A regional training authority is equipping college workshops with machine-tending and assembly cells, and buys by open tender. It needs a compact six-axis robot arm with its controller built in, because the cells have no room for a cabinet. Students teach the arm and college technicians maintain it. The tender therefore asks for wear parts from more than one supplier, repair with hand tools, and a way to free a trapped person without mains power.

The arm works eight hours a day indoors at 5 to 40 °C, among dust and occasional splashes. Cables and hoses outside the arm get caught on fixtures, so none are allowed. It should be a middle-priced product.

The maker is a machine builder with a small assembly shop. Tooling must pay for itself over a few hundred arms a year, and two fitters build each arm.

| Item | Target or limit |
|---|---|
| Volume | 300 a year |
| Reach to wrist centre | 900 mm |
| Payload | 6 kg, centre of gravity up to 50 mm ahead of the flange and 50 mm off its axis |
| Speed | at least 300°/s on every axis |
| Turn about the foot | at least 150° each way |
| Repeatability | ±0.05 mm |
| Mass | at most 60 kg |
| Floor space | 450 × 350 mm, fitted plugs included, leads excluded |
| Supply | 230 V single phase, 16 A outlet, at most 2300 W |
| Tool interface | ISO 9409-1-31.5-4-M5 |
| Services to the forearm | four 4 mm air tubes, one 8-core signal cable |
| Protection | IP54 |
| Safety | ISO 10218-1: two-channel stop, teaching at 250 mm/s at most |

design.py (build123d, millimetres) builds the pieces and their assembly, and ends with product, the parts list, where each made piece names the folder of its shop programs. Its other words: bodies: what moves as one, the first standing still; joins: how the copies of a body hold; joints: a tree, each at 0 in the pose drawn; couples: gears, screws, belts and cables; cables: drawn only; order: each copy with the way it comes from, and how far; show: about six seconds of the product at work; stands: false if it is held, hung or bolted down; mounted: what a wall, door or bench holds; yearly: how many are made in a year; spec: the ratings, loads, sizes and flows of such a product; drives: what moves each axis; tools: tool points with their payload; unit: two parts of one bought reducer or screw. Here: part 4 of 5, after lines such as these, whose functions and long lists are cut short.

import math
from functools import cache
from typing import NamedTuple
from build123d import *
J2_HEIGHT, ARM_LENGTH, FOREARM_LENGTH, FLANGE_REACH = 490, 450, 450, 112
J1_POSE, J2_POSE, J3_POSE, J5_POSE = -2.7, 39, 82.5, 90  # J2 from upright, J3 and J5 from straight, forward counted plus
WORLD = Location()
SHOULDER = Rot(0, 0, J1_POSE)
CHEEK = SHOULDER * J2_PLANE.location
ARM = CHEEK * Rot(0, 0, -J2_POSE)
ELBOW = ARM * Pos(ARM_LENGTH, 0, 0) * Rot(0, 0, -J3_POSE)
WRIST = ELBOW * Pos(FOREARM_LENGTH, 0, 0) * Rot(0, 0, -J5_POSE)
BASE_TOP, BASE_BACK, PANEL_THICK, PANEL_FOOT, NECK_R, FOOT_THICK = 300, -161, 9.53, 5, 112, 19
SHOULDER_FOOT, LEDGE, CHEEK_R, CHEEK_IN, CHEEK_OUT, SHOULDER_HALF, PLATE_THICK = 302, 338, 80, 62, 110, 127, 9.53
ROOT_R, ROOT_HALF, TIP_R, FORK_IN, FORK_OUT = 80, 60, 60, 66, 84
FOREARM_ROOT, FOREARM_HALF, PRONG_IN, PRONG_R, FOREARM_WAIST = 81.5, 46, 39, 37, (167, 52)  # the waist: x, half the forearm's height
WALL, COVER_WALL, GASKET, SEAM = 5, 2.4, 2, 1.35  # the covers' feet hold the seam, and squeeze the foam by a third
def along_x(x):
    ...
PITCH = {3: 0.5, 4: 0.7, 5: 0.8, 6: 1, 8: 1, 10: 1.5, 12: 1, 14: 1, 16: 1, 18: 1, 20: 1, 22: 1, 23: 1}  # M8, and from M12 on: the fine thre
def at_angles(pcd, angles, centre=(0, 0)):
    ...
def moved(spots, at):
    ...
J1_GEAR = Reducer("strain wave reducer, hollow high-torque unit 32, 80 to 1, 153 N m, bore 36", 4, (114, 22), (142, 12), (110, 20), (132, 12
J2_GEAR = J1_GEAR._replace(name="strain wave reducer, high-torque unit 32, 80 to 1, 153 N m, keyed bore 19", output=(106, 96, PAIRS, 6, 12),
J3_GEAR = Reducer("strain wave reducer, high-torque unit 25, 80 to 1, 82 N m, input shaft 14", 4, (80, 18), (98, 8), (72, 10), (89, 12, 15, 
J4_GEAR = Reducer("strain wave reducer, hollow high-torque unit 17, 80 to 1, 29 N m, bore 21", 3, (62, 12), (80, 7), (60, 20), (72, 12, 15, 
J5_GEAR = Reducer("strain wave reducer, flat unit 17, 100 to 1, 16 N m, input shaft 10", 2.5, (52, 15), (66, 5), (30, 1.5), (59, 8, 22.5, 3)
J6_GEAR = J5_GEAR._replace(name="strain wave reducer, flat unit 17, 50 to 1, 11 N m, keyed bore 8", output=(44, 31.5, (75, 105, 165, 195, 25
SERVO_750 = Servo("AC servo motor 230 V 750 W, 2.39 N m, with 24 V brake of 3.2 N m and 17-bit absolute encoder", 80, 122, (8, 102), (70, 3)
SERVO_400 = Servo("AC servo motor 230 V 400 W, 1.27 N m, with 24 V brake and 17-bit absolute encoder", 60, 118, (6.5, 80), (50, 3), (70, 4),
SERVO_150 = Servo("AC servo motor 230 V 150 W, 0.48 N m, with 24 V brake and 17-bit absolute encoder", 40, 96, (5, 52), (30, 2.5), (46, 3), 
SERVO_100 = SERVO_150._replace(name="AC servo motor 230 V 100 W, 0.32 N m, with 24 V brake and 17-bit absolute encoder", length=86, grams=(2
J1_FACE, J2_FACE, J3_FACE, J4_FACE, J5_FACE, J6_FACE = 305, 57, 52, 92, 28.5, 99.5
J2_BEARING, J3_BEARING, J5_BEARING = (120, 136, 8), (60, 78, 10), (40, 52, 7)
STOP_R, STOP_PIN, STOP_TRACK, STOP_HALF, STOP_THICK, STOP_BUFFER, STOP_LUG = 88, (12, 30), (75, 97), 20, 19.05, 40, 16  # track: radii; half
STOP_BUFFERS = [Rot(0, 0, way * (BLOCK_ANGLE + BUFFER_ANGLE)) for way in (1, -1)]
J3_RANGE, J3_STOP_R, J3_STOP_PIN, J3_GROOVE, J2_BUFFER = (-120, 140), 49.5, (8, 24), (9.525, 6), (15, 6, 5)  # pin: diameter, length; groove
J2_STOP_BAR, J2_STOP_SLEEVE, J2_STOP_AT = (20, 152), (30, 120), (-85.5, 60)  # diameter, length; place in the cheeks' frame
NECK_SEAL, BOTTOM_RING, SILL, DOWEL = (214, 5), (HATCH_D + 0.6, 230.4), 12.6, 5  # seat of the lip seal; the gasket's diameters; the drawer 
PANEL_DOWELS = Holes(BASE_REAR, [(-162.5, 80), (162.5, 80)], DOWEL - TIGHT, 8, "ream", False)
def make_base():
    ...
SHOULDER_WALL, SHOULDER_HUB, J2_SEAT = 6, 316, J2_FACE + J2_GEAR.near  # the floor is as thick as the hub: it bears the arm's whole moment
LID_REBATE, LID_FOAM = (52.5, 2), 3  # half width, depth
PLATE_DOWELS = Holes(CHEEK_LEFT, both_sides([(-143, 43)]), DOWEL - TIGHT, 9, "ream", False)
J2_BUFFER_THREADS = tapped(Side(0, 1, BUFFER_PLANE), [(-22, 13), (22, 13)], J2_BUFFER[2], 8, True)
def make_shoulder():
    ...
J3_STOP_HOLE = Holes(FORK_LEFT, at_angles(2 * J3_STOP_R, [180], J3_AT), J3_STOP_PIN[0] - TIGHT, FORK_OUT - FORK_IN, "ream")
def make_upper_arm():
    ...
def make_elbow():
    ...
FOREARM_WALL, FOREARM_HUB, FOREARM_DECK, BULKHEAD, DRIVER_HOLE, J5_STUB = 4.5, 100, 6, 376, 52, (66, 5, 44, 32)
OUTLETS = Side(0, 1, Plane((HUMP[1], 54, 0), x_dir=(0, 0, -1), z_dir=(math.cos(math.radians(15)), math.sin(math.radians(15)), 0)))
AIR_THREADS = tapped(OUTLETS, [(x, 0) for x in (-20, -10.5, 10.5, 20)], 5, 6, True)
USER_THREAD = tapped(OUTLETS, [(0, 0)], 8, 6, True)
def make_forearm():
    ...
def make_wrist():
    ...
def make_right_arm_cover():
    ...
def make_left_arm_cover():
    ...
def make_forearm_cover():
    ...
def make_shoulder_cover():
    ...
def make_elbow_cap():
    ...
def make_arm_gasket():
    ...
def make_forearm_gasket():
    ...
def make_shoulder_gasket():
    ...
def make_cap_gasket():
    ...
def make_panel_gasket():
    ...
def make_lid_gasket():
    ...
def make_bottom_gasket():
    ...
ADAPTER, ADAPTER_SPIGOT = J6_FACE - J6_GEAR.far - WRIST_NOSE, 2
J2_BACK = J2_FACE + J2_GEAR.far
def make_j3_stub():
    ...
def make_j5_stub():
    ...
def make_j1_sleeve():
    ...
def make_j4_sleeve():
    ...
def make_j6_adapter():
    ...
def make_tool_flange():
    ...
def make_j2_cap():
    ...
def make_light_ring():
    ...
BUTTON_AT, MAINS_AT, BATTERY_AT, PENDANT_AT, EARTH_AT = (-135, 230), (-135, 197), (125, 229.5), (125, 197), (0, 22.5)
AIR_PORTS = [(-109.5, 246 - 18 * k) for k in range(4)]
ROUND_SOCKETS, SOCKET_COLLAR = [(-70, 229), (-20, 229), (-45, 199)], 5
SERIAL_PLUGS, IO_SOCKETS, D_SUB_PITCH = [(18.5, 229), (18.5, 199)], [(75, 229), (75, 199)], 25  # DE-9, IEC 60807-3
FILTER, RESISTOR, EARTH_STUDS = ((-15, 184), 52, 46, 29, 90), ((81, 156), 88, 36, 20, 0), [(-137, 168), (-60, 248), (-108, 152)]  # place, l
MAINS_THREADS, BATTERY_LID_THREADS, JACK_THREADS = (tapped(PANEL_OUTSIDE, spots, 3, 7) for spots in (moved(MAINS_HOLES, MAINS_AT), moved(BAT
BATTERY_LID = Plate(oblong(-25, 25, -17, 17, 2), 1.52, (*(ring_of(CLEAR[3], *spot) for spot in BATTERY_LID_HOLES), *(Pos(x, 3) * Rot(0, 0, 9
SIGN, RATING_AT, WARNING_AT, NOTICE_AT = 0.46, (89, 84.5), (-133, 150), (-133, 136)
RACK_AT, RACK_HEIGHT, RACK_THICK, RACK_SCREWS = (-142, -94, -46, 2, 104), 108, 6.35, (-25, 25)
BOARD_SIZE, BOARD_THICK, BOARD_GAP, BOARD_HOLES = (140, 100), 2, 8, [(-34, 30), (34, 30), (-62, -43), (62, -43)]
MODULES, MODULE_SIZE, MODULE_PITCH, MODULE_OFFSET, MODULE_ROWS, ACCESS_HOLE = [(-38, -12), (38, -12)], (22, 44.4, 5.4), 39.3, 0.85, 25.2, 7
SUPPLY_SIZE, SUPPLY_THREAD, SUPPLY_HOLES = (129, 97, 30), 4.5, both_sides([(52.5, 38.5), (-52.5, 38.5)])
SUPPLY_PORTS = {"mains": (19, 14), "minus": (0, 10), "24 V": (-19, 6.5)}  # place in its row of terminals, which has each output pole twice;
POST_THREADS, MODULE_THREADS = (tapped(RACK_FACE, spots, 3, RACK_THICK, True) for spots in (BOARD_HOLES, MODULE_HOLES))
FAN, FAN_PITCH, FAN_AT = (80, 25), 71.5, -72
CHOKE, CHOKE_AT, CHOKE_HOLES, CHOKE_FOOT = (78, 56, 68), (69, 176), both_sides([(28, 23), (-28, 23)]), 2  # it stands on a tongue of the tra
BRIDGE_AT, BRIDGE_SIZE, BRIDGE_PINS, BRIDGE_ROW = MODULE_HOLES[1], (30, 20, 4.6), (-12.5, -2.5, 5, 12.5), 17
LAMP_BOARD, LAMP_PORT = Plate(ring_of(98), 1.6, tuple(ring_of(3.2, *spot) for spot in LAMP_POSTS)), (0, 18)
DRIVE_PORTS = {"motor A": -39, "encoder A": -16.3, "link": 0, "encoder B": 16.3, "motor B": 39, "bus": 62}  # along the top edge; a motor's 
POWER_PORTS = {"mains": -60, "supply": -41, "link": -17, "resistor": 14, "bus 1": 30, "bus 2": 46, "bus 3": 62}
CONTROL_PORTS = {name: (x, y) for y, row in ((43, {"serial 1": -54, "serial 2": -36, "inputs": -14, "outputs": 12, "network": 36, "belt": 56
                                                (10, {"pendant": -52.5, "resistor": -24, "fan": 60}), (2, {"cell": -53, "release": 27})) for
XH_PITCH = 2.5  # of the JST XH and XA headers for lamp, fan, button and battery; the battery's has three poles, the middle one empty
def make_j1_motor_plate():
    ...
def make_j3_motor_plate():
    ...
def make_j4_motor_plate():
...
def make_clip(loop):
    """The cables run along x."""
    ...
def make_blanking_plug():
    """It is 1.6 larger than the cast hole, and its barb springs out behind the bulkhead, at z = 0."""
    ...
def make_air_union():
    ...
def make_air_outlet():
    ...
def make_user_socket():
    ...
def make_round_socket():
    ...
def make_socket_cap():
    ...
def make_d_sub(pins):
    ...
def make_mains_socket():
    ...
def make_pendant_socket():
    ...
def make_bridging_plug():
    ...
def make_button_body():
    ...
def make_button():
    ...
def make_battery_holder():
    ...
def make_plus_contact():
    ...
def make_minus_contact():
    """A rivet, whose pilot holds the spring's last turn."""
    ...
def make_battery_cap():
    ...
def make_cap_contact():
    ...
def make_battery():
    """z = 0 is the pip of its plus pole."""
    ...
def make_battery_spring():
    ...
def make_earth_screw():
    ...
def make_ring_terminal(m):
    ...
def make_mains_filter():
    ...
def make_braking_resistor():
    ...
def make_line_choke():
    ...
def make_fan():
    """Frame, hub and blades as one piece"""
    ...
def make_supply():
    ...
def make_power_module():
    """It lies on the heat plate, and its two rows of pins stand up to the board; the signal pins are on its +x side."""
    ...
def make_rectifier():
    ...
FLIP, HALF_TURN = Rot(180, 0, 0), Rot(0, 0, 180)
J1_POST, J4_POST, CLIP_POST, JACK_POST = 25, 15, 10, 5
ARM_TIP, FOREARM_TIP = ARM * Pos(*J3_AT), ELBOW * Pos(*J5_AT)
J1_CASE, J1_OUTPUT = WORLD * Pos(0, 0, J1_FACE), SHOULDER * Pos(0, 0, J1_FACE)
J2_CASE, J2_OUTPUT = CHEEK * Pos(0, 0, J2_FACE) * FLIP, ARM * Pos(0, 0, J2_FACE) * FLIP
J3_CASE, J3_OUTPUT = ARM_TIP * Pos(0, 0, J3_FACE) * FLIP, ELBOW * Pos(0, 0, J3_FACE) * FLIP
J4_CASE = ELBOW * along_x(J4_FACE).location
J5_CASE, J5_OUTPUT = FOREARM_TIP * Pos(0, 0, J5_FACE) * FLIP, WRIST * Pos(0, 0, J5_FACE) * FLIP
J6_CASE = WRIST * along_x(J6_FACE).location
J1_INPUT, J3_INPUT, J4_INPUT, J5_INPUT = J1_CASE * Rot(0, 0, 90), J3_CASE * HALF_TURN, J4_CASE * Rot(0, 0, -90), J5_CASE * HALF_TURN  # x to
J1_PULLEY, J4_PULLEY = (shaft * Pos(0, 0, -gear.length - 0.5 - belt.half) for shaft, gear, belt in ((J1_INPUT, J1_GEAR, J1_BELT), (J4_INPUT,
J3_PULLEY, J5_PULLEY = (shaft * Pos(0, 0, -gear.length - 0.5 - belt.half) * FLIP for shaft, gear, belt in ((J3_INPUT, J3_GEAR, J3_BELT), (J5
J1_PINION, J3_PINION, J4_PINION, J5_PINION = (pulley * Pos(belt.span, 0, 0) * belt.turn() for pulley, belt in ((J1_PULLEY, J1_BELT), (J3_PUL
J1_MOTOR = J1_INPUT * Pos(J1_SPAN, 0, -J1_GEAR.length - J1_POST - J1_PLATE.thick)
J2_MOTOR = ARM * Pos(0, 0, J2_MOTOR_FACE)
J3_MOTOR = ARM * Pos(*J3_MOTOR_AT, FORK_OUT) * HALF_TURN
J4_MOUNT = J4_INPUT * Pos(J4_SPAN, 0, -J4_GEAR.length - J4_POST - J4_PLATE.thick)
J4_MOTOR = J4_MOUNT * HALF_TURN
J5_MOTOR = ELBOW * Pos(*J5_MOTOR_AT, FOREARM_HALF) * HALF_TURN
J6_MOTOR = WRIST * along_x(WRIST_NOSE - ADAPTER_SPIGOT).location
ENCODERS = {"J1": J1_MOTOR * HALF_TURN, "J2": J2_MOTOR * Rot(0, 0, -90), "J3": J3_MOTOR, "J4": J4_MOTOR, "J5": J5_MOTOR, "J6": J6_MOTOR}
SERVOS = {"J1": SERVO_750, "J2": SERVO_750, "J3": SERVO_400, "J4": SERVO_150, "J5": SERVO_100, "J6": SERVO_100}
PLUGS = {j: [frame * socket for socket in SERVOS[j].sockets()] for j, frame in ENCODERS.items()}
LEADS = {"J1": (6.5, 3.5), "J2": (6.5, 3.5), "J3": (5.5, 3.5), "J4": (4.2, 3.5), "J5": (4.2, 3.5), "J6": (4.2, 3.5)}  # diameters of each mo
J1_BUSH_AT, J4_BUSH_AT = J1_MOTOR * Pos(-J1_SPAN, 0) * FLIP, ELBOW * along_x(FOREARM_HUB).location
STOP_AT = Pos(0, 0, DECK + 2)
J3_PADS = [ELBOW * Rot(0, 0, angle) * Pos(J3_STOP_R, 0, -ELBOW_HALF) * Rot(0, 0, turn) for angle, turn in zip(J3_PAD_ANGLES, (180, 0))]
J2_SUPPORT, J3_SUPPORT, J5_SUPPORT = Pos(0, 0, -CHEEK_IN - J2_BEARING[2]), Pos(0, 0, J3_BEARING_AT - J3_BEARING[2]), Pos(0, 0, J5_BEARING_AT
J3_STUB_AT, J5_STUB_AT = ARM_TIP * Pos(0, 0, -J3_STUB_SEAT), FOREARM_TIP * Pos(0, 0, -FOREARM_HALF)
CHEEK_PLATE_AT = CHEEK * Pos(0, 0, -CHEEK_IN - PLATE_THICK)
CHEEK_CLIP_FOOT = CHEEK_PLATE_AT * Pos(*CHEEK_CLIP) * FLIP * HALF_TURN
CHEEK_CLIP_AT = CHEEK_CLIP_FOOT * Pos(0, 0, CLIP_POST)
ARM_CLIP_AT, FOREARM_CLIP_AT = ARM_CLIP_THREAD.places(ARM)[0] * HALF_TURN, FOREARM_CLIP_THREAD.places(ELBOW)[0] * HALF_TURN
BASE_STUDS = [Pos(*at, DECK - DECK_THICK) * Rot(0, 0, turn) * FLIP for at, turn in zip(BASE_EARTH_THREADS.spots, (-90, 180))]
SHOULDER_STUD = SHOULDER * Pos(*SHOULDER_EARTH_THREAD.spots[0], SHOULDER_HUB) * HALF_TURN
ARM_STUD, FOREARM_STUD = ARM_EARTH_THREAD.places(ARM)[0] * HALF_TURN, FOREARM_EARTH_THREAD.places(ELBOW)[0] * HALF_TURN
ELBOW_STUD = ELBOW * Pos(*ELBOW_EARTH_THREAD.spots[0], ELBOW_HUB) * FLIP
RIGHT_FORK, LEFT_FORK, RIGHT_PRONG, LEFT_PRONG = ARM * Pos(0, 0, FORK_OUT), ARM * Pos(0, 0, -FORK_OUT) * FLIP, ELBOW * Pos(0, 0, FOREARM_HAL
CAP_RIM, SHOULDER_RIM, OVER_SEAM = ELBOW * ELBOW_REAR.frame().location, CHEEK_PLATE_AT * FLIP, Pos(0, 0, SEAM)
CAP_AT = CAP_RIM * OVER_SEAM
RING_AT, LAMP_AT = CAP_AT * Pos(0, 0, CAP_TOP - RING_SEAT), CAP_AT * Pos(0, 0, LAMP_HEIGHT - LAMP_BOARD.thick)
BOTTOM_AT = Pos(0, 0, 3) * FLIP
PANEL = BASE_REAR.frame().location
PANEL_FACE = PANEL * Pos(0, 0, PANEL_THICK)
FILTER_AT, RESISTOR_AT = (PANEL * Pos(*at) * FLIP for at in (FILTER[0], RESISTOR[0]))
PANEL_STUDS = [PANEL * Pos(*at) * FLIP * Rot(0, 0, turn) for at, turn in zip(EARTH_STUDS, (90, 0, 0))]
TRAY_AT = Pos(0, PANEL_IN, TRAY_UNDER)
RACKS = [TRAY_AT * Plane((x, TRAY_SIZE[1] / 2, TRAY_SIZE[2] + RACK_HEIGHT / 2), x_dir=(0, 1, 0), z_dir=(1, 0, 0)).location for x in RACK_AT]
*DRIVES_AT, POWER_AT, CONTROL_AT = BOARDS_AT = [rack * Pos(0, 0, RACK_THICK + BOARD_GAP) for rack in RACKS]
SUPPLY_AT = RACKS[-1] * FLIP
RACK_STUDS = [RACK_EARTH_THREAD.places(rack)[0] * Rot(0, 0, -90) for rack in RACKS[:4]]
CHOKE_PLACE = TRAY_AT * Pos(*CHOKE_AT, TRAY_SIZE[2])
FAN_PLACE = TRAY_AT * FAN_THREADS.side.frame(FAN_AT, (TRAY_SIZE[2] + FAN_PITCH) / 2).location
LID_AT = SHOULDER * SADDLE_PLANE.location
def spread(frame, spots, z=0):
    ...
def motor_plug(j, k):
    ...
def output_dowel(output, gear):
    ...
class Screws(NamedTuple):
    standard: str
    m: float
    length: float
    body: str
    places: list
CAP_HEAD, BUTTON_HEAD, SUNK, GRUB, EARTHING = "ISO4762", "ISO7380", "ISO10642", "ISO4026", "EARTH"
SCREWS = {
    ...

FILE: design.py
    "Mains socket screw": Screws(CAP_HEAD, 3, 8, "base", MAINS_THREADS.places(PANEL, 2.5)),
    "Battery lid screw": Screws(BUTTON_HEAD, 3, 6, "base", BATTERY_LID_THREADS.places(PANEL, BATTERY_LID.thick))}


def screws(name):
    kind = SCREWS[name]
    return [place * make_screw(*kind[:3]) for place in kind.places]


# ---------------------------------------------------------------- the harness
def spot(frame, at=(0, 0, 0)):
    return [round(v, 3) for v in (frame * Pos(*at)).position]


def aim(frame, heading=(0, 0, 1)):
    return [round(v, 6) for v in ((frame * Pos(*heading)).position - frame.position).normalized()]


def passing(body, frame, *stations):
    return [[body, spot(frame, at), aim(frame, heading)] for at, heading in stations]


def laid(d, *corners):
    """A cable in the base: straight between its corners, and bent round each."""
    points = [Vector(*corner) for corner in corners]
    stations = [(points[0], points[1] - points[0])]
    for before, corner, after in zip(points, points[1:], points[2:]):
        into, out = (corner - before).normalized(), (after - corner).normalized()
        reach = 3.4 * d * math.tan(math.radians(into.get_angle(out)) / 2)
        stations += [(corner - into * reach, into), (corner + out * reach, out)]
    stations.append((points[-1], points[-1] - points[-2]))
    return passing("base", WORLD, *((tuple(at), tuple(heading)) for at, heading in stations))


EARTH_WIRE = 2.8, "#9acd32 plastic"
LEAD_NAMES, LEAD_FINISHES = ("motor", "encoder"), ("black rubber", "green plastic")
LEAD_LANES = {"J2": (((10.3, 202.5), (-20, 0)), ((8.5, 247.5), (19.8, 0))), "J3": (((9.8, 22.5), (15, 0)), ((8.6, 337.5), (-14.2, 1.9))), "J4": (((8.9, 67.5), (6.3, 2.2)), ((8.6, 112.5), (10.3, 2.2))),
              "J5": (((5.9, 0), (6.3, -2.2)), ((5.9, 45), (10.3, -2.2))), "J6": (((5.9, 180), (-6.3, -2.2)), ((5.9, 225), (-10.3, -2.2)))}

# Each cable's diameter and finish, and its lane in the trunk: radius and angle where that is round, across and up where it lies flat
LANES = {**{f"{j} {LEAD_NAMES[k]}": (LEADS[j][k], LEAD_FINISHES[k], *lanes[k]) for j, lanes in LEAD_LANES.items() for k in (0, 1)},
         "lamp +": (1.6, "red plastic", (8, 292.5), (-13.4, -1.4)), "lamp -": (1.6, "black plastic", (9.7, 292.5), (-15.2, -1.4)), "user": (4, "grey plastic", (1.5, 180), (-6.3, 2.2)), "earth": (*EARTH_WIRE, (2, 0), (-10.3, 2.2)),
         **{f"air {k + 1}": (4, "blue plastic", (5.9, angle), (2.1 * a, 2.1 * b)) for k, (angle, a, b) in enumerate(((90, 1, 1), (135, -1, 1), (315, 1, -1), (270, -1, -1)))}}
ROUND, FLAT = 2, 3
X, Y, Z = (1, 0, 0), (0, 1, 0), (0, 0, 1)
CHEEK_RUN, ARM_RUN, FOREARM_RUN = -CHEEK_IN - PLATE_THICK - CLIP_POST - CLIP_BAND - CHEEK_LOOP[0] / 2, -FORK_OUT - CLIP_BAND - ARM_LOOP[0] / 2, -FOREARM_HALF - CLIP_BAND - FOREARM_LOOP[0] / 2
TRUNK = [  # body, frame, place, heading, the way across, shape
    ("base", WORLD, (0, 0, J1_BUSH_AT.position.Z - 3), Z, (0, -1, 0), ROUND), ("shoulder", SHOULDER, (0, 0, SHOULDER_HUB), Z, (0, -1, 0), ROUND),
    ("shoulder", CHEEK, (-133.5, 0, -41), (0, 0, -1), Y, FLAT), ("shoulder", CHEEK, (-133.5, 0, -69), (0, 0, -1), Y, FLAT),
    ("shoulder", CHEEK, (-105, 0, CHEEK_RUN), X, Y, ROUND), ("shoulder", CHEEK, (-93, 0, CHEEK_RUN), X, Y, ROUND),
    ("shoulder", CHEEK, (-42, 26, -103), (1, 1, 0), (-1, 1, 0.8), ROUND), ("upper arm", ARM, (-16, 44, -104), (1, 0.3, 0), (-0.1, 0.4, 1), ROUND), ("upper arm", ARM, (36, 32, -104), (0.7, -0.8, 0.1), Z, ROUND),
    ("upper arm", ARM, (47.5, 0, -70), Z, Y, FLAT), ("upper arm", ARM, (47.5, 0, -50), Z, Y, FLAT), ("upper arm", ARM, (78, -2, -20), X, Y, FLAT),
    ("upper arm", ARM, (185, -18, -36), (1, 0, -0.2), Y, ROUND), ("upper arm", ARM, (255, -18, -76), (1, 0, -1), Y, ROUND), ("upper arm", ARM, (298, -18, ARM_RUN), X, Y, ROUND), ("upper arm", ARM, (310, -18, ARM_RUN), X, Y, ROUND),
    ("upper arm", ARM, (420, 0, -102), X, Y, ROUND), ("upper arm", ARM, (ARM_LENGTH, 0, -72), Z, Y, ROUND),
    ("elbow", ELBOW, (0, 0, -27), Z, Y, ROUND), ("elbow", ELBOW, (27, 0, 0), X, Y, ROUND), ("forearm", ELBOW, (FOREARM_HUB, 0, 0), X, Y, ROUND)]
IN_SHOULDER, PAST_CHEEK, IN_WAIST, IN_WINDOW, IN_STUB, IN_ELBOW = 2, 6, 13, 14, 18, 19  # where cables join or leave it


def trunk(lane, end=None, start=0):
    stations = []
    for body, frame, at, heading, across, shape in TRUNK[start:end]:
        section = Plane(at, Vector(across) - Vector(heading).normalized() * Vector(across).dot(Vector(heading).normalized()), heading)
        a, b = LANES[lane][shape]
        stations += passing(body, frame, (tuple(section.from_local_coords(at_angles(2 * a, [b])[0] if shape == ROUND else (a, b))), heading))
    return stations


def cable(d, finish, through):
    return {"d": d, "finish": finish, "through": through}


def arm_cable(lane, start, level, end, tail):
    """From its corners in the base, up the trunk to its station end, and on along its tail."""
    d, finish = LANES[lane][:2]
    mouth = trunk(lane, 1)[0][1]
    return cable(d, finish, laid(d, *start, (*mouth[:2], level), mouth)[:-1] + trunk(lane, end) + tail)


def rising(board, x, level):
    """Out of a terminal on a board's top edge."""
    port = spot(board, (x, BOARD_SIZE[1] / 2 - 3, BOARD_THICK + 3.6))
    return [port, (*port[:2], level)]


def from_control(name, level, aside=0):
    x, y = CONTROL_PORTS[name]
    port, out = spot(CONTROL_AT, (x + aside, y, BOARD_THICK + 2)), spot(CONTROL_AT, (x + aside, y, 25 - y / 6))
    return [port, out, (*out[:2], level)]


def from_panel(at, depth, y=-103):
    return [spot(PANEL_FACE, (*at, -depth)), (at[0], y, at[1])]


def from_supply(name, level):
    y, lane = SUPPLY_PORTS[name]
    terminal, out = (spot(SUPPLY_AT, (SUPPLY_SIZE[0] / 2 + x, y, z)) for x, z in ((-2, 14), (12, lane)))
    return [terminal, out, (*out[:2], level)]


def from_unit(frame, at):
    return [spot(frame, at), spot(frame, (*at[:2], 52))]


def from_stud(stud):
    return [spot(stud, TERMINAL_END), spot(stud * Pos(12, 0, 0), TERMINAL_END)]


def wire(d, finish, start, end):
    return cable(d, finish, laid(d, *start, *end[::-1]))


def plug_mouth(j, k):
    return PLUGS[j][k] * lead_of(SERVOS[j].noses()[k], SERVOS[j].side > 40).location


def motor_lead(j, k):
    """From its drive board to its plug; k = 0 carries power, earth and brake, k = 1 the encoder's supply and data."""
    board, half, *levels = DRIVEN_BY[j]
    start, side = rising(DRIVES_AT[board], DRIVE_PORTS[f"{LEAD_NAMES[k]} {half}"], levels[k]), 2 * k - 1
    if j == "J1":
        end = [spot(plug_mouth(j, k), (0, 0, z)) for z in (0, 39)]
        return wire(LEADS[j][k], LEAD_FINISHES[k], start, [*end, (*end[1][:2], levels[k])])
    body, leaves, tail = {
        "J2": ("upper arm", PAST_CHEEK, passing("shoulder", CHEEK, ((-54, -36 - 4 * side, -102), (1, -1, 0))) + passing("upper arm", ARM, ((7 * side - 5, -32 - 3 * side, -90), (0.4, 1, 0.3)))),
        "J3": ("upper arm", IN_WAIST, []),
        "J4": ("elbow", IN_STUB, passing("elbow", ELBOW, ((-12 - 2 * side, 12 + 2 * side, -30), (-0.6, 0.3, 1)), ((-37 - 3 * side, 20 + 2 * side, -7), (-1, -0.1, 0.5)))),
        "J5": ("forearm", None, []),
        "J6": ("wrist", None, passing("forearm", ELBOW, ((255, 2 * side, FOREARM_RUN), X), ((374, 2 * side, FOREARM_RUN), X), ((431, 4 + 3.5 * side, -60), X)))}[j]
    return arm_cable(f"{j} {LEAD_NAMES[k]}", start, levels[k], leaves, tail + passing(body, plug_mouth(j, k), ((0, 0, 0), (0, 0, -1))))


def at_stud(body, stud, way):
    """Out of (1) or into (-1) a ring terminal."""
    return passing(body, stud, (TERMINAL_END, (way, 0, 0)))


def earth_wires():
    """Both wires of a link are crimped into its one terminal."""
    shoulder, arm, elbow, forearm = ("shoulder", SHOULDER_STUD), ("upper arm", ARM_STUD), ("elbow", ELBOW_STUD), ("forearm", FOREARM_STUD)
    chain = [RACK_STUDS[3], PANEL_STUDS[2], *RACK_STUDS[2::-1]]
    return [
        wire(*EARTH_WIRE, from_panel(moved([(-5, 0)], MAINS_AT)[0], MAINS_END, -122), [*from_stud(PANEL_STUDS[0]), (-140, -122, 138)]),
        *(wire(*EARTH_WIRE, from_stud(a), from_stud(b)) for a, b in zip(chain, chain[1:])),
        wire(*EARTH_WIRE, from_supply("minus", from_stud(RACK_STUDS[3])[1][2]), from_stud(RACK_STUDS[3])),  # bonds the 24 V system's minus to earth
        wire(*EARTH_WIRE, [*from_stud(PANEL_STUDS[1]), (-30, -95, 250)], from_stud(BASE_STUDS[0])),
        arm_cable("earth", [*from_stud(BASE_STUDS[1]), (35, -65, 198)], 198, 1, passing("shoulder", SHOULDER, ((9, 0, J1_FACE), Z)) + at_stud(*shoulder, -1)),
        cable(*EARTH_WIRE, at_stud(*shoulder, 1) + trunk("earth", IN_WAIST, IN_SHOULDER) + passing("upper arm", ARM, ((248, 12, -72), (1, 0.6, -0.8))) + at_stud(*arm, -1)),
        cable(*EARTH_WIRE, at_stud(*arm, 1) + passing("upper arm", ARM, ((266, 6, -93), (0, -1, 0))) + trunk("earth", IN_ELBOW, IN_WINDOW) + passing("elbow", ELBOW, ((6, 0, 24), Z)) + at_stud(*elbow, -1)),
        cable(*EARTH_WIRE, at_stud(*elbow, 1) + passing("elbow", ELBOW, ((9, 0, 20), (0, 0, -1))) + trunk("earth", None, IN_ELBOW) + passing("forearm", ELBOW, ((255, -14, -47), X)) + at_stud(*forearm, -1))]


def to_outlet(x):
    frame = ELBOW * OUTLETS.frame(x).location
    return passing("forearm", ELBOW, ((124, 24, -0.5 * x), (0.55, 1, -0.025 * x))) + passing("forearm", frame, ((0, 0, -OUTLET_END), Z))


# Rails: mains 230 V 16 A (2300 W; the controller holds what the six motors draw to 1900 W, which leaves room for the losses and the 24 V supply), by filter, line choke and fuse; bus 300 V 7.5 A from the power board, behind its line, precharge and neutral relays;
# 24 V 4.5 A from the supply, its minus bonded to earth; SAFE, that 24 V behind both force-guided stop relays of the control board, feeds the brakes, the power relays' coils and the drives' enable;
# ARMED, that 24 V behind the first stop relay, lets the drives' gate supply through; 15, 5 and 3.3 V are made from 24 V on each board; 3.6 V from the cell, by a wire from each lug of its holder, keeps the encoders' turns.
# The fan and the braking resistor's thermal switch plug into the control board, which has the chopper empty the bus at switch-on and after a stop button; the enabling switch and the door leave it charged.
# Drive board 1 runs J3 and J4, board 2 J5 and J2, board 3 J6 and J1: a 600 V 14 A module and a 24 V 1 A brake output share a six-pole terminal for each motor's power lead; an RS-485 port takes its encoder lead.
# In each power lead the brake's pair lies in a screen, which is the earth core, so that a worn phase meets earth first.
# The two stop channels run through the pendant's stop button and, by the lowest round socket, the cell's; then two mode relays, worked by the pendant's key, take them through the cell's door (automatic)
# or the pendant's enabling switch (teaching, 250 mm/s at most), never both. Opening either channel takes SAFE away. With the bridging cap on, the door counts as open.
# To free the arm without drive power, a release box (24 V battery, a hold-to-run button for each axis, a warning to prop the arm first) takes the pendant's place; the release cable and the links carry its six lines to the brakes. Like the pendant, it is not drawn.
# Earth runs from the mains socket to a stud on the panel, from there to four heat plates, the supply's minus and the base, and on from link to link; the wrist has its motor's earth core.
# Leads that reach the drawer or the panel have 250 mm more than drawn, so that these pull out plugged in. The leads are threaded before their contacts are clicked into the plugs' housings.
# The bundle is taped in foam and held by the split bushes at J1 and J4 and by the clips between them; J6's leads slide in their clip and twist all along the forearm
DRIVEN_BY = {"J3": (0, "A", 184, 180), "J4": (0, "B", 190, 194), "J5": (1, "A", 164, 160), "J2": (1, "B", 178, 172), "J6": (2, "A", 150, 154), "J1": (2, "B", 168, 162)}  # board, its half, heights of the two leads


def harness():
    drive, power, mains = DRIVE_PORTS, POWER_PORTS, "brown plastic"
    panel = [("serial 1", SERIAL_PLUGS[0], D_SUB_END), ("serial 2", SERIAL_PLUGS[1], D_SUB_END), ("belt", SERIAL_PLUGS[1], D_SUB_END), ("inputs", IO_SOCKETS[0], D_SUB_END), ("outputs", IO_SOCKETS[1], D_SUB_END),
             ("network", ROUND_SOCKETS[0], SOCKET_END), ("cell", ROUND_SOCKETS[2], SOCKET_END), ("pendant", PENDANT_AT, MAINS_END), ("release", PENDANT_AT, MAINS_END)]
    choke_in, choke_out = (spot(CHOKE_PLACE, (x, 0, CHOKE[2])) for x in (-15, 15))
    fan = {way: spot(FAN_PLACE, (way, -FAN[0] / 2, FAN[1] / 2)) for way in (-1, 1)}
    return [
        *(motor_lead(j, k) for j in SERVOS for k in (0, 1)),
        *(arm_cable(f"lamp {pole}", from_control("lamp", 194, -way * XH_PITCH / 2), 194, IN_STUB, passing("elbow", ELBOW, ((-22, 18, -18 + way), (-1, 0, 0.8))) + passing("elbow", LAMP_AT, ((LAMP_PORT[0] - way, LAMP_PORT[1], 0), Z))) for pole, way in (("+", 1), ("-", -1))),
        arm_cable("user", [*from_panel(ROUND_SOCKETS[1], SOCKET_END), (-10, -50, 192)], 192, None, to_outlet(0)),
        *(arm_cable(f"air {k + 1}", [*from_panel(port, UNION_END, -90 - 7 * k), (-44, -40 - 5 * k, 174 + 4.5 * k)], 174 + 4.5 * k, None, to_outlet(x)) for k, (port, (x, _)) in enumerate(zip(AIR_PORTS, AIR_THREADS.spots))),
        *earth_wires(),
        wire(5, mains, from_panel(MAINS_AT, MAINS_END, -99.5), from_unit(FILTER_AT, (0, -14, FILTER[3]))),
        wire(5, mains, from_unit(FILTER_AT, (0, 14, FILTER[3])), [choke_in, (*choke_in[:2], 170)]),
        wire(5, mains, [choke_out, (*choke_out[:2], 180)], rising(POWER_AT, power["mains"], 180)),
        wire(4, mains, rising(POWER_AT, power["supply"], 148), from_supply("mains", 148)),
        wire(4, "white plastic", from_unit(RESISTOR_AT, (-28, 0, RESISTOR[3])), rising(POWER_AT, power["resistor"], RESISTOR[0][1])),
        wire(3, "white plastic", from_unit(RESISTOR_AT, (28, 0, RESISTOR[3])), from_control("resistor", RESISTOR[0][1])),
        *(wire(5, "orange plastic", rising(POWER_AT, power[f"bus {k + 1}"], 156 - 6 * k), rising(board, drive["bus"], 156 - 6 * k)) for k, board in enumerate(DRIVES_AT)),
        wire(3, "red plastic", from_supply("24 V", 142), from_control("24 V", 142)),
        *(wire(1.6, finish, [fan[way], (*fan[way][:2], 136 + way)], from_control("fan", 136 + way, way * XH_PITCH / 2)) for way, finish in ((-1, "black plastic"), (1, "red plastic"))),
        wire(3, "grey plastic", from_control("power", 138), rising(POWER_AT, power["link"], 138)),
        *(wire(3, "grey plastic", from_control(f"link {k + 1}", 150 - 4 * k), rising(board, drive["link"], 150 - 4 * k)) for k, board in enumerate(DRIVES_AT)),
        *(wire(3, "grey plastic", from_control(name, 180), from_panel(at, depth)) for name, at, depth in panel),
        *(wire(1.6, finish, from_control(name, 185, way * pole), from_panel((at[0] + x, at[1]), depth)) for name, pole, at, lugs, depth in (("button", XH_PITCH / 2, BUTTON_AT, (-3, 3), BUTTON_END), ("battery", XH_PITCH, BATTERY_AT, CELL_LUGS, HOLDER_END))
          for way, finish, x in zip((-1, 1), ("red plastic", "black plastic"), lugs))]

if __name__ == "__main__":
    dowel, panel_dowel, j1_buffer, j2_buffer, j3_pad = make_dowel(DOWEL, 16), make_dowel(DOWEL, 12), make_j1_buffer(), make_j2_buffer(), make_j3_pad()
    arm_gasket, forearm_gasket, prong_cover = make_arm_gasket(), make_forearm_gasket(), make_forearm_cover()
    outlet, union, round_socket, socket_cap, serial_plug, io_socket = make_air_outlet(), make_air_union(), make_round_socket(), make_socket_cap(), make_d_sub(True), make_d_sub(False)
    heat_plate, drive_board, module = make_heat_plate(), make_drive_board(), make_power_module()
    assembly = Compound(children=[
        WORLD * make_base(),  # Base-1
        BOTTOM_AT * make_bottom_plate(),  # Bottom plate-1
        Pos(0, 0, 3 + SEAM) * FLIP * make_bottom_gasket(),  # Bottom gasket-1
        Pos(0, 0, BASE_TOP) * make_neck_seal(),  # Neck seal-1
        STOP_AT * make_j1_stop_block(),  # J1 stop block-1
        STOP_AT * Pos(0, STOP_R) * make_dowel(*STOP_PIN),  # J1 stop pin-1
        *[STOP_AT * place * j1_buffer for place in STOP_BUFFERS],  # J1 buffer
        *[place * panel_dowel for place in PANEL_DOWELS.places(WORLD, -PANEL_DOWELS.depth + 0.5)],  # Panel dowel
        PANEL * Pos(0, 0, -SEAM) * make_panel_gasket(),  # Panel gasket-1
        *[place * make_ring_terminal(5) for place in [*BASE_STUDS, SHOULDER_STUD]],  # Bonding terminal
        *screws("Bottom plate screw"),  # Bottom plate screw
        *screws("Base earth screw"),  # Base earth screw
        *screws("Zero hole screw"),  # Zero hole screw
        J1_CASE * make_circular_spline(J1_GEAR),  # J1 circular spline-1
        J1_OUTPUT * make_flexspline(J1_GEAR),  # J1 flexspline-1
        output_dowel(J1_OUTPUT, J1_GEAR),  # J1 dowel-1
        J1_INPUT * make_wave_generator(J1_GEAR),  # J1 wave generator-1
        J1_MOTOR * make_stator(SERVO_750),  # J1 stator-1
        J1_MOTOR * make_rotor(SERVO_750),  # J1 rotor-1
        J1_MOTOR * make_brake(SERVO_750),  # J1 brake-1
        ENCODERS["J1"] * make_encoder(SERVO_750),  # J1 encoder-1
        motor_plug("J1", 0),  # J1 plug-1
        motor_plug("J1", 1),  # J1 encoder plug-1
        J1_PULLEY * make_pulley(J1_BELT, 0),  # J1 pulley-1
        J1_PINION * make_pulley(J1_BELT, 1),  # J1 motor pulley-1
        J1_PULLEY * make_belt(J1_BELT),  # J1 belt-1
        *screws("J1 pulley screw"),  # J1 pulley screw
        *screws("J1 pinion screw"),  # J1 pinion screw
        J1_MOTOR * make_j1_motor_plate(),  # J1 motor plate-1
        *[place * make_post(5, J1_POST) for place in J1_GEAR.post_threads().places(J1_CASE)],  # J1 post
        J1_OUTPUT * make_j1_sleeve(),  # J1 sleeve-1
        J1_BUSH_AT * make_bush(J1_BUSH),  # J1 bush-1
        *screws("J1 flange screw"),  # J1 flange screw
        *screws("J1 output screw"),  # J1 output screw
        *screws("J1 motor screw"),  # J1 motor screw
        *screws("J1 plate screw"),  # J1 plate screw
        SHOULDER * make_shoulder(),  # Shoulder-1
        LID_AT * make_shoulder_lid(),  # Shoulder lid-1
        LID_AT * Pos(0, 0, -LID_REBATE[1]) * make_lid_gasket(),  # Lid gasket-1
        *[place * j2_buffer for place in J2_BUFFER_THREADS.places(SHOULDER)],  # J2 buffer
        CHEEK * Pos(0, 0, J2_BACK) * make_j2_cap(),  # J2 cap-1
        CHEEK_PLATE_AT * make_cheek_plate(),  # Cheek plate-1
        CHEEK * Pos(*J2_STOP_AT, 0.5 - CHEEK_IN - PLATE_THICK) * make_dowel(*J2_STOP_BAR),  # J2 stop bar-1
        CHEEK * Pos(*J2_STOP_AT, -J2_STOP_SLEEVE[1] / 2) * make_j2_stop_sleeve(),  # J2 stop sleeve-1
        *[place * dowel for place in PLATE_DOWELS.places(SHOULDER, -8)],  # Cheek plate dowel
        CHEEK_CLIP_FOOT * make_post(4, CLIP_POST),  # Clip post-1
        CHEEK_CLIP_AT * make_clip(CHEEK_LOOP),  # Cheek clip-1
        SHOULDER_RIM * make_shoulder_gasket(),  # Shoulder gasket-1
        SHOULDER_RIM * OVER_SEAM * make_shoulder_cover(),  # Shoulder cover-1
        *screws("J1 stop screw"),  # J1 stop screw
        *screws("Shoulder earth screw"),  # Shoulder earth screw
        *screws("Lid screw"),  # Lid screw
        *screws("J2 flange screw"),  # J2 flange screw
        *screws("J2 cap screw"),  # J2 cap screw
        *screws("Cheek plate screw"),  # Cheek plate screw
        *screws("Cheek clip screw"),  # Cheek clip screw
        *screws("Shoulder cover screw"),  # Shoulder cover screw
        J2_CASE * make_circular_spline(J2_GEAR),  # J2 circular spline-1
        J2_OUTPUT * make_flexspline(J2_GEAR),  # J2 flexspline-1
        output_dowel(J2_OUTPUT, J2_GEAR),  # J2 dowel-1
        J2_OUTPUT * make_wave_generator(J2_GEAR),  # J2 wave generator-1
        J2_MOTOR * make_stator(SERVO_750),  # J2 stator-1
        J2_MOTOR * make_rotor(SERVO_750),  # J2 rotor-1
        J2_MOTOR * make_brake(SERVO_750),  # J2 brake-1
        ENCODERS["J2"] * make_encoder(SERVO_750),  # J2 encoder-1
        motor_plug("J2", 0),  # J2 plug-1
        motor_plug("J2", 1),  # J2 encoder plug-1
        CHEEK * J2_SUPPORT * make_bearing_ring(J2_BEARING, True),  # J2 bearing outer ring-1
        ARM * J2_SUPPORT * make_bearing_ring(J2_BEARING, False),  # J2 bearing inner ring-1
        *screws("J2 output screw"),  # J2 output screw
        *screws("J2 motor screw"),  # J2 motor screw
        *screws("J2 shaft screw"),  # J2 shaft screw
        ARM * make_upper_arm(),  # Upper arm-1
        RIGHT_FORK * arm_gasket,  # Arm gasket-1
        ARM * Pos(0, 0, -FORK_OUT - GASKET) * arm_gasket,  # Arm gasket-2
        RIGHT_FORK * OVER_SEAM * make_right_arm_cover(),  # Right arm cover-1
        LEFT_FORK * OVER_SEAM * make_left_arm_cover(),  # Left arm cover-1
        ARM_CLIP_AT * make_clip(ARM_LOOP),  # Arm clip-1
        J3_STOP_HOLE.places(ARM)[0] * FLIP * make_j3_stop_pin(),  # J3 stop pin-1
        *[place * make_ring_terminal(4) for place in (ARM_STUD, ELBOW_STUD, FOREARM_STUD)],  # Link terminal
        *screws("Arm earth screw"),  # Arm earth screw
        *screws("Right arm cover screw"),  # Right arm cover screw
        *screws("Left arm cover screw"),  # Left arm cover screw
        *screws("Arm clip screw"),  # Arm clip screw
        J3_CASE * make_circular_spline(J3_GEAR),  # J3 circular spline-1
        J3_OUTPUT * make_flexspline(J3_GEAR),  # J3 flexspline-1
        output_dowel(J3_OUTPUT, J3_GEAR),  # J3 dowel-1
        J3_INPUT * make_wave_generator(J3_GEAR),  # J3 wave generator-1
        J3_MOTOR * make_stator(SERVO_400),  # J3 stator-1
        J3_MOTOR * make_rotor(SERVO_400),  # J3 rotor-1
        J3_MOTOR * make_brake(SERVO_400),  # J3 brake-1
        ENCODERS["J3"] * make_encoder(SERVO_400),  # J3 encoder-1
        motor_plug("J3", 0),  # J3 plug-1
        motor_plug("J3", 1),  # J3 encoder plug-1
        J3_PULLEY * make_pulley(J3_BELT, 0),  # J3 pulley-1
        J3_PINION * make_pulley(J3_BELT, 1),  # J3 motor pulley-1
        J3_PULLEY * make_belt(J3_BELT),  # J3 belt-1
        *screws("J3 pulley screw"),  # J3 pulley screw
        *screws("J3 pinion screw"),  # J3 pinion screw
        J3_MOTOR * HALF_TURN * make_j3_motor_plate(),  # J3 motor plate-1
        ELBOW * J3_SUPPORT * make_bearing_ring(J3_BEARING, True),  # J3 bearing outer ring-1
        ARM_TIP * J3_SUPPORT * make_bearing_ring(J3_BEARING, False),  # J3 bearing inner ring-1
        J3_STUB_AT * make_j3_stub(),  # J3 stub-1
        *screws("J3 flange screw"),  # J3 flange screw
        *screws("J3 output screw"),  # J3 output screw
        *screws("J3 stub screw"),  # J3 stub screw
        *screws("J3 motor screw"),  # J3 motor screw
        *screws("J3 plate screw"),  # J3 plate screw
        ELBOW * make_elbow(),  # Elbow housing-1
        *[place * j3_pad for place in J3_PADS],  # J3 pad
        *screws("Elbow earth screw"),  # Elbow earth screw
        CAP_RIM * make_cap_gasket(),  # Cap gasket-1
        CAP_AT * make_elbow_cap(),  # Elbow cap-1
        RING_AT * make_light_ring(),  # Light ring-1
        RING_AT * make_centre_disc(),  # Centre disc-1
        LAMP_AT * make_lamp_board(),  # Lamp board-1
        *screws("Pad screw"),  # Pad screw
        *screws("Drain screw"),  # Drain screw
        *screws("Lamp board screw"),  # Lamp board screw
        *screws("Elbow cap screw"),  # Elbow cap screw
        J4_CASE * make_circular_spline(J4_GEAR),  # J4 circular spline-1
        J4_CASE * make_flexspline(J4_GEAR),  # J4 flexspline-1
        output_dowel(J4_CASE, J4_GEAR),  # J4 dowel-1
        J4_INPUT * make_wave_generator(J4_GEAR),  # J4 wave generator-1
        J4_MOTOR * make_stator(SERVO_150),  # J4 stator-1
        J4_MOUNT * J4_BELT.turn() * make_rotor(SERVO_150),  # J4 rotor-1
        J4_MOTOR * make_brake(SERVO_150),  # J4 brake-1
        ENCODERS["J4"] * make_encoder(SERVO_150),  # J4 encoder-1
        motor_plug("J4", 0),  # J4 plug-1
        motor_plug("J4", 1),  # J4 encoder plug-1
        J4_PULLEY * make_pulley(J4_BELT, 0),  # J4 pulley-1
        J4_PINION * make_pulley(J4_BELT, 1),  # J4 motor pulley-1
        J4_PULLEY * make_belt(J4_BELT),  # J4 belt-1
        *screws("J4 pulley screw"),  # J4 pulley screw
        *screws("J4 pinion screw"),  # J4 pinion screw
        J4_MOUNT * make_j4_motor_plate(),  # J4 motor plate-1
        *[place * make_post(3, J4_POST) for place in J4_GEAR.post_threads().places(J4_CASE)],  # J4 post
        J4_CASE * make_j4_sleeve(),  # J4 sleeve-1
        J4_BUSH_AT * make_bush(J4_BUSH),  # J4 bush-1
        *screws("J4 flange screw"),  # J4 flange screw
        *screws("J4 output screw"),  # J4 output screw
        *screws("J4 motor screw"),  # J4 motor screw
        *screws("J4 plate screw"),  # J4 plate screw
        ELBOW * make_forearm(),  # Forearm-1
        *[place * forearm_gasket for place in (RIGHT_PRONG, LEFT_PRONG)],  # Forearm gasket
        *[place * prong_cover for place in (RIGHT_PRONG * OVER_SEAM, LEFT_PRONG * OVER_SEAM)],  # Forearm cover
        ELBOW * along_x(BULKHEAD).location * make_blanking_plug(),  # Blanking plug-1
        *[place * outlet for place in AIR_THREADS.places(ELBOW)],  # Air outlet
        USER_THREAD.places(ELBOW)[0] * make_user_socket(),  # User socket-1
        FOREARM_CLIP_AT * make_clip(FOREARM_LOOP),  # Forearm clip-1
        *screws("Right forearm cover screw"),  # Right forearm cover screw
        *screws("Left forearm cover screw"),  # Left forearm cover screw
        *screws("Right tip screw"),  # Right tip screw
        *screws("Left tip screw"),  # Left tip screw
        *screws("Forearm clip screw"),  # Forearm clip screw
        *screws("Forearm earth screw"),  # Forearm earth screw
        J5_CASE * make_circular_spline(J5_GEAR),  # J5 circular spline-1
        J5_OUTPUT * make_flexspline(J5_GEAR),  # J5 flexspline-1
        output_dowel(J5_OUTPUT, J5_GEAR),  # J5 dowel-1
        J5_INPUT * make_wave_generator(J5_GEAR),  # J5 wave generator-1
        J5_MOTOR * make_stator(SERVO_100),  # J5 stator-1
        J5_MOTOR * J5_BELT.turn() * make_rotor(SERVO_100),  # J5 rotor-1
        J5_MOTOR * make_brake(SERVO_100),  # J5 brake-1
        ENCODERS["J5"] * make_encoder(SERVO_100),  # J5 encoder-1
        motor_plug("J5", 0),  # J5 plug-1
        motor_plug("J5", 1),  # J5 encoder plug-1
        J5_PULLEY * make_pulley(J5_BELT, 0),  # J5 pulley-1
        J5_PINION * make_pulley(J5_BELT, 1),  # J5 motor pulley-1
        J5_PULLEY * make_belt(J5_BELT),  # J5 belt-1
        *screws("J5 pulley screw"),  # J5 pulley screw
        *screws("J5 pinion screw"),  # J5 pinion screw
        J5_MOTOR * HALF_TURN * make_j5_motor_plate(),  # J5 motor plate-1
        WRIST * J5_SUPPORT * make_bearing_ring(J5_BEARING, True),  # J5 bearing outer ring-1
        FOREARM_TIP * J5_SUPPORT * make_bearing_ring(J5_BEARING, False),  # J5 bearing inner ring-1
        J5_STUB_AT * make_j5_stub(),  # J5 stub-1
        *screws("J5 flange screw"),  # J5 flange screw
        *screws("J5 output screw"),  # J5 output screw
        *screws("J5 stub screw"),  # J5 stub screw
        *screws("J5 motor screw"),  # J5 motor screw
        *screws("J5 plate screw"),  # J5 plate screw
        WRIST * make_wrist(),  # Wrist body-1
        J6_MOTOR * Pos(0, 0, ADAPTER_SPIGOT) * make_j6_adapter(),  # J6 adapter-1
        J6_CASE * make_circular_spline(J6_GEAR),  # J6 circular spline-1
        J6_CASE * make_flexspline(J6_GEAR),  # J6 flexspline-1
        output_dowel(J6_CASE, J6_GEAR),  # J6 dowel-1
        J6_CASE * make_wave_generator(J6_GEAR),  # J6 wave generator-1
        J6_MOTOR * make_stator(SERVO_100),  # J6 stator-1
        J6_MOTOR * make_rotor(SERVO_100),  # J6 rotor-1
        J6_MOTOR * make_brake(SERVO_100),  # J6 brake-1
        ENCODERS["J6"] * make_encoder(SERVO_100),  # J6 encoder-1
        motor_plug("J6", 0),  # J6 plug-1
        motor_plug("J6", 1),  # J6 encoder plug-1
        J6_CASE * make_tool_flange(),  # Tool flange-1
        *screws("J6 flange screw"),  # J6 flange screw
        *screws("J6 motor screw"),  # J6 motor screw
        *screws("J6 shaft screw"),  # J6 shaft screw
        *screws("Tool flange screw"),  # Tool flange screw
        *screws("Wrist screw"),  # Wrist screw
        PANEL * make_rear_panel(),  # Rear panel-1
        PANEL_FACE * Pos(*BUTTON_AT) * make_button_body(),  # Button body-1
        PANEL_FACE * Pos(*BUTTON_AT) * make_button(),  # Button-1
        PANEL_FACE * Pos(*MAINS_AT) * make_mains_socket(),  # Mains socket-1
        PANEL_FACE * Pos(*PENDANT_AT) * make_pendant_socket(),  # Pendant socket-1
        PANEL_FACE * Pos(*PENDANT_AT) * make_bridging_plug(),  # Bridging plug-1
        PANEL_FACE * Pos(*BATTERY_AT) * make_battery_holder(),  # Battery holder-1
        PANEL_FACE * Pos(*BATTERY_AT) * make_plus_contact(),  # Plus contact-1
        PANEL_FACE * Pos(*BATTERY_AT) * make_minus_contact(),  # Minus contact-1
        PANEL_FACE * Pos(*BATTERY_AT) * make_battery_cap(),  # Battery cap-1
        PANEL_FACE * Pos(*BATTERY_AT) * make_cap_contact(),  # Cap contact-1
        PANEL_FACE * Pos(*BATTERY_AT, CELL_TOP) * make_battery(),  # Battery-1
        PANEL_FACE * Pos(*BATTERY_AT) * make_battery_spring(),  # Battery spring-1
        PANEL_FACE * Pos(*BATTERY_AT) * make_battery_lid(),  # Battery lid-1
        PANEL_FACE * Pos(*EARTH_AT) * make_earth_screw(),  # Earth screw-1
        PANEL_FACE * Pos(*RATING_AT) * make_rating_plate(),  # Rating plate-1
        PANEL_FACE * Pos(*WARNING_AT) * make_warning_plate(),  # Warning plate-1
        PANEL_FACE * Pos(*NOTICE_AT) * make_notice_plate(),  # Notice plate-1
        *[place * union for place in spread(PANEL_FACE, AIR_PORTS)],  # Air union
        *[place * round_socket for place in spread(PANEL_FACE, ROUND_SOCKETS)],  # Round socket
        *[place * socket_cap for place in spread(PANEL_FACE, ROUND_SOCKETS[:2])],  # Socket cap
        PANEL_FACE * Pos(*ROUND_SOCKETS[2]) * socket_cap,  # Bridging cap-1
        *[place * serial_plug for place in spread(PANEL_FACE, SERIAL_PLUGS)],  # Serial plug
        *[place * io_socket for place in spread(PANEL_FACE, IO_SOCKETS)],  # IO socket
        *[place * make_post(3, JACK_POST) for place in JACK_THREADS.places(PANEL, 1)],  # Jack post
        FILTER_AT * make_mains_filter(),  # Mains filter-1
        RESISTOR_AT * make_braking_resistor(),  # Braking resistor-1
        *[place * make_ring_terminal(4) for place in PANEL_STUDS + RACK_STUDS],  # Earth terminal
        *screws("Panel screw"),  # Panel screw
        *screws("Sill screw"),  # Sill screw
        *screws("Tray screw"),  # Tray screw
        *screws("Filter screw"),  # Filter screw
        *screws("Earth stud screw"),  # Earth stud screw
        *screws("Mains socket screw"),  # Mains socket screw
        *screws("Battery lid screw"),  # Battery lid screw
        TRAY_AT * make_tray(),  # Tray-1
        *[place * heat_plate for place in RACKS],  # Heat plate
        *[place * make_post(3, BOARD_GAP) for rack in RACKS for place in POST_THREADS.places(rack)],  # Board post
        *[place * drive_board for place in DRIVES_AT],  # Drive board
        *[place * Rot(0, 0, turn) * module for rack in RACKS[:3] for place, turn in zip(spread(rack, MODULES, RACK_THICK), (0, 180))],  # Power module
        POWER_AT * make_power_board(),  # Power board-1
        RACKS[3] * Pos(*BRIDGE_AT, RACK_THICK) * make_rectifier(),  # Rectifier-1
        CONTROL_AT * make_control_board(),  # Control board-1
        SUPPLY_AT * make_supply(),  # Supply-1
        CHOKE_PLACE * make_line_choke(),  # Line choke-1
        FAN_PLACE * make_fan(),  # Fan-1
        *screws("Choke screw"),  # Choke screw
        *screws("Fan screw"),  # Fan screw
        *screws("Plate earth screw"),  # Plate earth screw
        *screws("Heat plate screw"),  # Heat plate screw
        *screws("Board screw"),  # Board screw
        *screws("Module screw"),  # Module screw
        *screws("Rectifier screw"),  # Rectifier screw
        *screws("Supply screw"),  # Supply screw
    ])


# ---------------------------------------------------------------- the product
GEARS = {"J1": J1_GEAR, "J2": J2_GEAR, "J3": J3_GEAR, "J4": J4_GEAR, "J5": J5_GEAR, "J6": J6_GEAR}
BELTS = {"J1": J1_BELT, "J3": J3_BELT, "J4": J4_BELT, "J5": J5_BELT}
BEARINGS = {"J2": (J2_BEARING, 140), "J3": (J3_BEARING, 104), "J5": (J5_BEARING, 32)}
LINKS = ["base", "shoulder", "upper arm", "elbow", "forearm", "wrist", "flange"]
AXES = {  # frame and direction, range, ratio, rated and peak torque (the gears pass 80% of the motor's), speed
    "J1": (WORLD, Z, (-170 - J1_POSE, 170 - J1_POSE), 80, 150, 390, 360), "J2": (CHEEK, (0, 0, -1), (-75 - J2_POSE, 110 - J2_POSE), 81, 150, 390, 355),
    "J3": (ELBOW, (0, 0, -1), tuple(end - J3_POSE for end in J3_RANGE), 80, 80, 175, 420), "J4": (J4_CASE, Z, (-170, 170), 80, 28, 55, 450),
    "J5": (WRIST, (0, 0, -1), (-120 - J5_POSE, 120 - J5_POSE), 100, 16, 37, 430), "J6": (J6_CASE, Z, (-360, 360), 50, 11, 23, 720)}
OUTPUTS = {"J1": J1_OUTPUT, "J2": J2_OUTPUT, "J3": J3_OUTPUT, "J4": J4_CASE, "J5": J5_OUTPUT, "J6": J6_CASE}
ROTORS = {"J1": ("base", J1_MOTOR), "J2": ("upper arm", J2_MOTOR), "J3": ("upper arm", J3_MOTOR), "J4": ("elbow", J4_MOTOR), "J5": ("forearm", J5_MOTOR), "J6": ("wrist", J6_MOTOR)}
WHITE, DARK, PANEL_GREY = "#e9ecf5 paint", "#55564f paint", "#6c6c66 paint"
CAST, ALLOY, SHEET, MOULDED = "aluminium A356", "aluminium 6061-T6", "aluminium 5052-H32", "PC-ABS"
HOLDER, HOLDER_CAP = "battery holder 1 x 1/2 AA, panel, M22 x 1, two contacts with solder lugs", "screw cap M18 x 1 of the battery holder, with contact disc"


def made(material, finish, *names):
    return {name: {"folder": name.lower().replace(" ", "_"), "material": material, "finish": finish} for name in names}


def thread(m, z0, z1, male=False, frame=Plane.XY):
    return {"male": male, "d": m, "pitch": PITCH[m], "from": spot(frame.location, (0, 0, z0)), "to": spot(frame.location, (0, 0, z1))}


def threads_of(holes):
    return [thread(holes.d, 0, -holes.depth, frame=holes.side.frame(*at)) for at in holes.spots]


def bought(name, material, finish, grams, *threads):
    return {"bought": name, "material": material, "finish": finish, "grams": grams} | ({"threads": list(threads)} if threads else {})


def post(m, length, grams):
    return bought(f"male-female hexagon standoff M{m} x {length} + {POST_STUD[m]}, {POST_FLATS[m]} across flats, brass", "brass", "nickel", grams, thread(m, 0, -POST_STUD[m], True), thread(m, length, length - post_depth(m, length)))


def axis_pieces(j):
    gear, servo = GEARS[j], SERVOS[j]
    pieces = {f"{j} circular spline": bought(gear.name, "steel", "blackened steel", gear.grams[0], *threads_of(gear.post_threads())), f"{j} flexspline": bought(gear.name, "steel", "ground steel", gear.grams[1], *threads_of(gear.output_threads())),
              f"{j} wave generator": bought(gear.name, "steel", "ground steel", gear.grams[2]), f"{j} stator": bought(servo.name, "aluminium", "black paint", servo.grams[0]),
              f"{j} rotor": bought(servo.name, "steel", "ground steel", servo.grams[1], *threads_of(servo.end_thread())), f"{j} brake": bought(servo.name, "steel", "aluminium", servo.grams[2]),
              f"{j} encoder": bought(servo.name, "PBT", "black plastic", servo.grams[3]), f"{j} dowel": {"bought": "ISO2338 {}x{}".format(*gear.dowel[1:])},
              f"{j} plug": bought(f"keyed latching crimp plug for motor, earth and brake, 6 pins, {'4.2 mm pitch, 600 V 9 A' if servo.side > 40 else '3 mm pitch, 600 V 5 A'}", "PA66", "black plastic", 3),
              f"{j} encoder plug": bought("keyed latching crimp plug for the encoder, 6 pins, 2 mm pitch, 30 V 1 A", "PA66", "black plastic", 1)}
    if belt := BELTS.get(j):
        for k, name in enumerate(("pulley", "motor pulley")):
            pieces[f"{j} {name}"] = bought(f"timing pulley HTD {belt.pitch}M, {belt.teeth[k]} teeth, {belt.width} mm belt, bore {belt.bores[k]}, keyway, {'two' if k else 'no'} flanges", "aluminium 6061", "aluminium", belt.grams[k], *threads_of(belt.screw_thread(k)))
        pieces[f"{j} belt"] = bought(f"timing belt round-tooth {belt.pitch} mm, {belt.width} wide, endless, {belt.count * belt.pitch} long, {belt.count} teeth", "rubber", "black rubber", belt.grams[2]) | {"flexible": True}
    if j in BEARINGS:
        sizes, grams = BEARINGS[j]
        pieces |= {f"{j} bearing {ring} ring": bought("thin section ball bearing {} x {} x {}, sealed".format(*sizes), "bearing steel", "ground steel", grams / 2) for ring in ("outer", "inner")}
    return pieces


def copies(name, count=None):
    return [f"{name}-{k + 1}" for k in range(count or len(SCREWS[name].places))]


def each(*names):
    return [name if name[0] == "@" or "-" in name else f"{name}-1" for name in names]


def put(names, frame=None, heading=Z, travel=150):
    return {"put": each(*names) if isinstance(names, (list, tuple)) else each(names)} | ({"from": aim(frame, heading), "travel": travel} if frame else {})


def led_in(names, frame, *moves):
    return put(names) | {"path": [[round(v, 3) for v in (frame * Pos(*move)).position - frame.position] for move in moves]}


def drive_in(name, travel=60, share=slice(None)):
    return put(copies(name)[share], SCREWS[name].places[share][0], Z, travel)


def group(name, *steps):
    return {"group": name, "steps": list(steps)}


def reducer(j):
    return [f"{j} {part}" for part in ("circular spline", "flexspline", "wave generator")]

def motor(j):
    return [f"{j} {part}" for part in ("stator", "rotor", "brake", "encoder")]


def rings(j):
    return [f"{j} bearing {ring} ring" for ring in ("outer", "inner")]


def belted_motor(j):
    """The belt hangs on the motor's pulley and slides on to the reducer's as the motor goes in; sliding the motor's plate then tightens it."""
    frame = ROTORS[j][1]
    return group(f"{j} motor", put(motor(j)), put(f"{j} motor plate", frame, Z, 50), drive_in(f"{j} motor screw", 140), put(f"{j} motor pulley", frame, Z, 40), drive_in(f"{j} pinion screw"), put(f"{j} belt") | {"in_place": "wound"})


def dowelled(j):
    """The reducer, with the dowel in its output."""
    return [put(reducer(j)), put(f"{j} dowel", OUTPUTS[j], Z, 20)]


def plugged(j, travel=20):
    return [put(f"{j} {name}", place, Z, travel) for name, place in zip(("plug", "encoder plug"), PLUGS[j])]


def earthed(k):
    return put(f"Earth terminal-{k + 4}", RACKS[k], BACK, 20), drive_in("Plate earth screw", 20, slice(k, k + 1))


def card(k, board, *steps):
    """A heat plate with its posts and board."""
    rack = RACKS[k]
    return group(f"card {k + 1}", put(f"Heat plate-{k + 1}"), put(copies("Board post", 20)[4 * k:4 * k + 4], rack, Z, 20), *steps, put(board, rack, Z, 20), drive_in("Board screw", 20, slice(4 * k, 4 * k + 4)))


BACK = (0, 0, -1)
BODIES = {
    "base": [],
    "shoulder": each("Shoulder", "Bonding terminal-3", "Shoulder lid", "Lid gasket", *copies("J2 buffer", 2), "J2 cap", "Cheek plate", "J2 stop bar", "J2 stop sleeve", *copies("Cheek plate dowel", 2), "Clip post", "Cheek clip", "Shoulder gasket", "Shoulder cover", "J1 flexspline", "J1 sleeve", "J2 circular spline", "J2 bearing outer ring"),
    "upper arm": each("Upper arm", *copies("Arm gasket", 2), "Right arm cover", "Left arm cover", "Arm clip", "J3 stop pin", "Link terminal-1", "J2 flexspline", "J2 bearing inner ring", "J3 circular spline", "J3 motor plate", "J3 belt", "J3 stub", "J3 bearing inner ring"),
    "elbow": each("Elbow housing", "Cap gasket", "Elbow cap", "Light ring", "Centre disc", "Lamp board", *copies("J3 pad", 2), "Link terminal-2", "J3 flexspline", "J3 bearing outer ring", "J4 circular spline", "J4 motor plate", "J4 belt", *copies("J4 post", 3)),
    "forearm": each("Forearm", *copies("Forearm gasket", 2), *copies("Forearm cover", 2), "Blanking plug", *copies("Air outlet", 4), "User socket", "Forearm clip", "Link terminal-3", "J4 flexspline", "J4 sleeve", "J4 bush", "J5 circular spline", "J5 motor plate", "J5 belt", "J5 stub", "J5 bearing inner ring"),
    "wrist": each("Wrist body", "J6 adapter", "J5 flexspline", "J5 bearing outer ring", "J6 circular spline"),
    "flange": each("Tool flange", "J6 flexspline"),
    "button": each("Button"),
    **{f"{j} input": each(f"{j} wave generator", f"{j} pulley") for j in BELTS},
    **{f"{j} rotor": each(f"{j} rotor", f"{j} motor pulley" if j in BELTS else f"{j} wave generator") for j in GEARS}}
for j, (link, _) in ROTORS.items():
    BODIES[link] += each(f"{j} stator", f"{j} brake", f"{j} encoder", f"{j} plug", f"{j} encoder plug")
for j, link in zip(GEARS, LINKS[1:]):
    BODIES[link] += each(f"{j} dowel")
for name, kind in SCREWS.items():
    BODIES[kind.body] += copies(name)

product = {
    "name": "Six-axis robot arm, 900 mm, 6 kg, with built-in controller",
    "yearly": 300,
    "pieces": {
        **made(CAST, DARK, "Base"), **made(CAST, WHITE, "Shoulder", "Upper arm", "Elbow housing", "Forearm", "Wrist body"),
        **made(MOULDED, "#4a4a46 plastic", "Right arm cover", "Left arm cover", "Forearm cover", "Elbow cap"), **made(MOULDED, "#e9ecf5 plastic", "Shoulder cover"),
        **made("acrylic", "#12e812 plastic", "Light ring"), **made("acrylic", "#4a4a46 plastic", "Centre disc"), **made("foam", "black rubber", "Arm gasket", "Forearm gasket", "Shoulder gasket", "Cap gasket", "Panel gasket", "Lid gasket", "Bottom gasket"),
        **made(ALLOY, WHITE, "J2 cap", "Cheek plate"), **made(ALLOY, PANEL_GREY, "Rear panel"), **made(ALLOY, "aluminium", "J1 motor plate", "J3 motor plate", "J4 motor plate", "J5 motor plate", "J6 adapter", "Tray", "Heat plate"),
        **made(SHEET, WHITE, "Shoulder lid"), **made(SHEET, PANEL_GREY, "Battery lid"), **made(SHEET, "white paint", "Rating plate", "Warning plate", "Notice plate"), **made("steel DC01", DARK, "Bottom plate"), **made("structural steel S355", "blackened steel", "J1 stop block"),
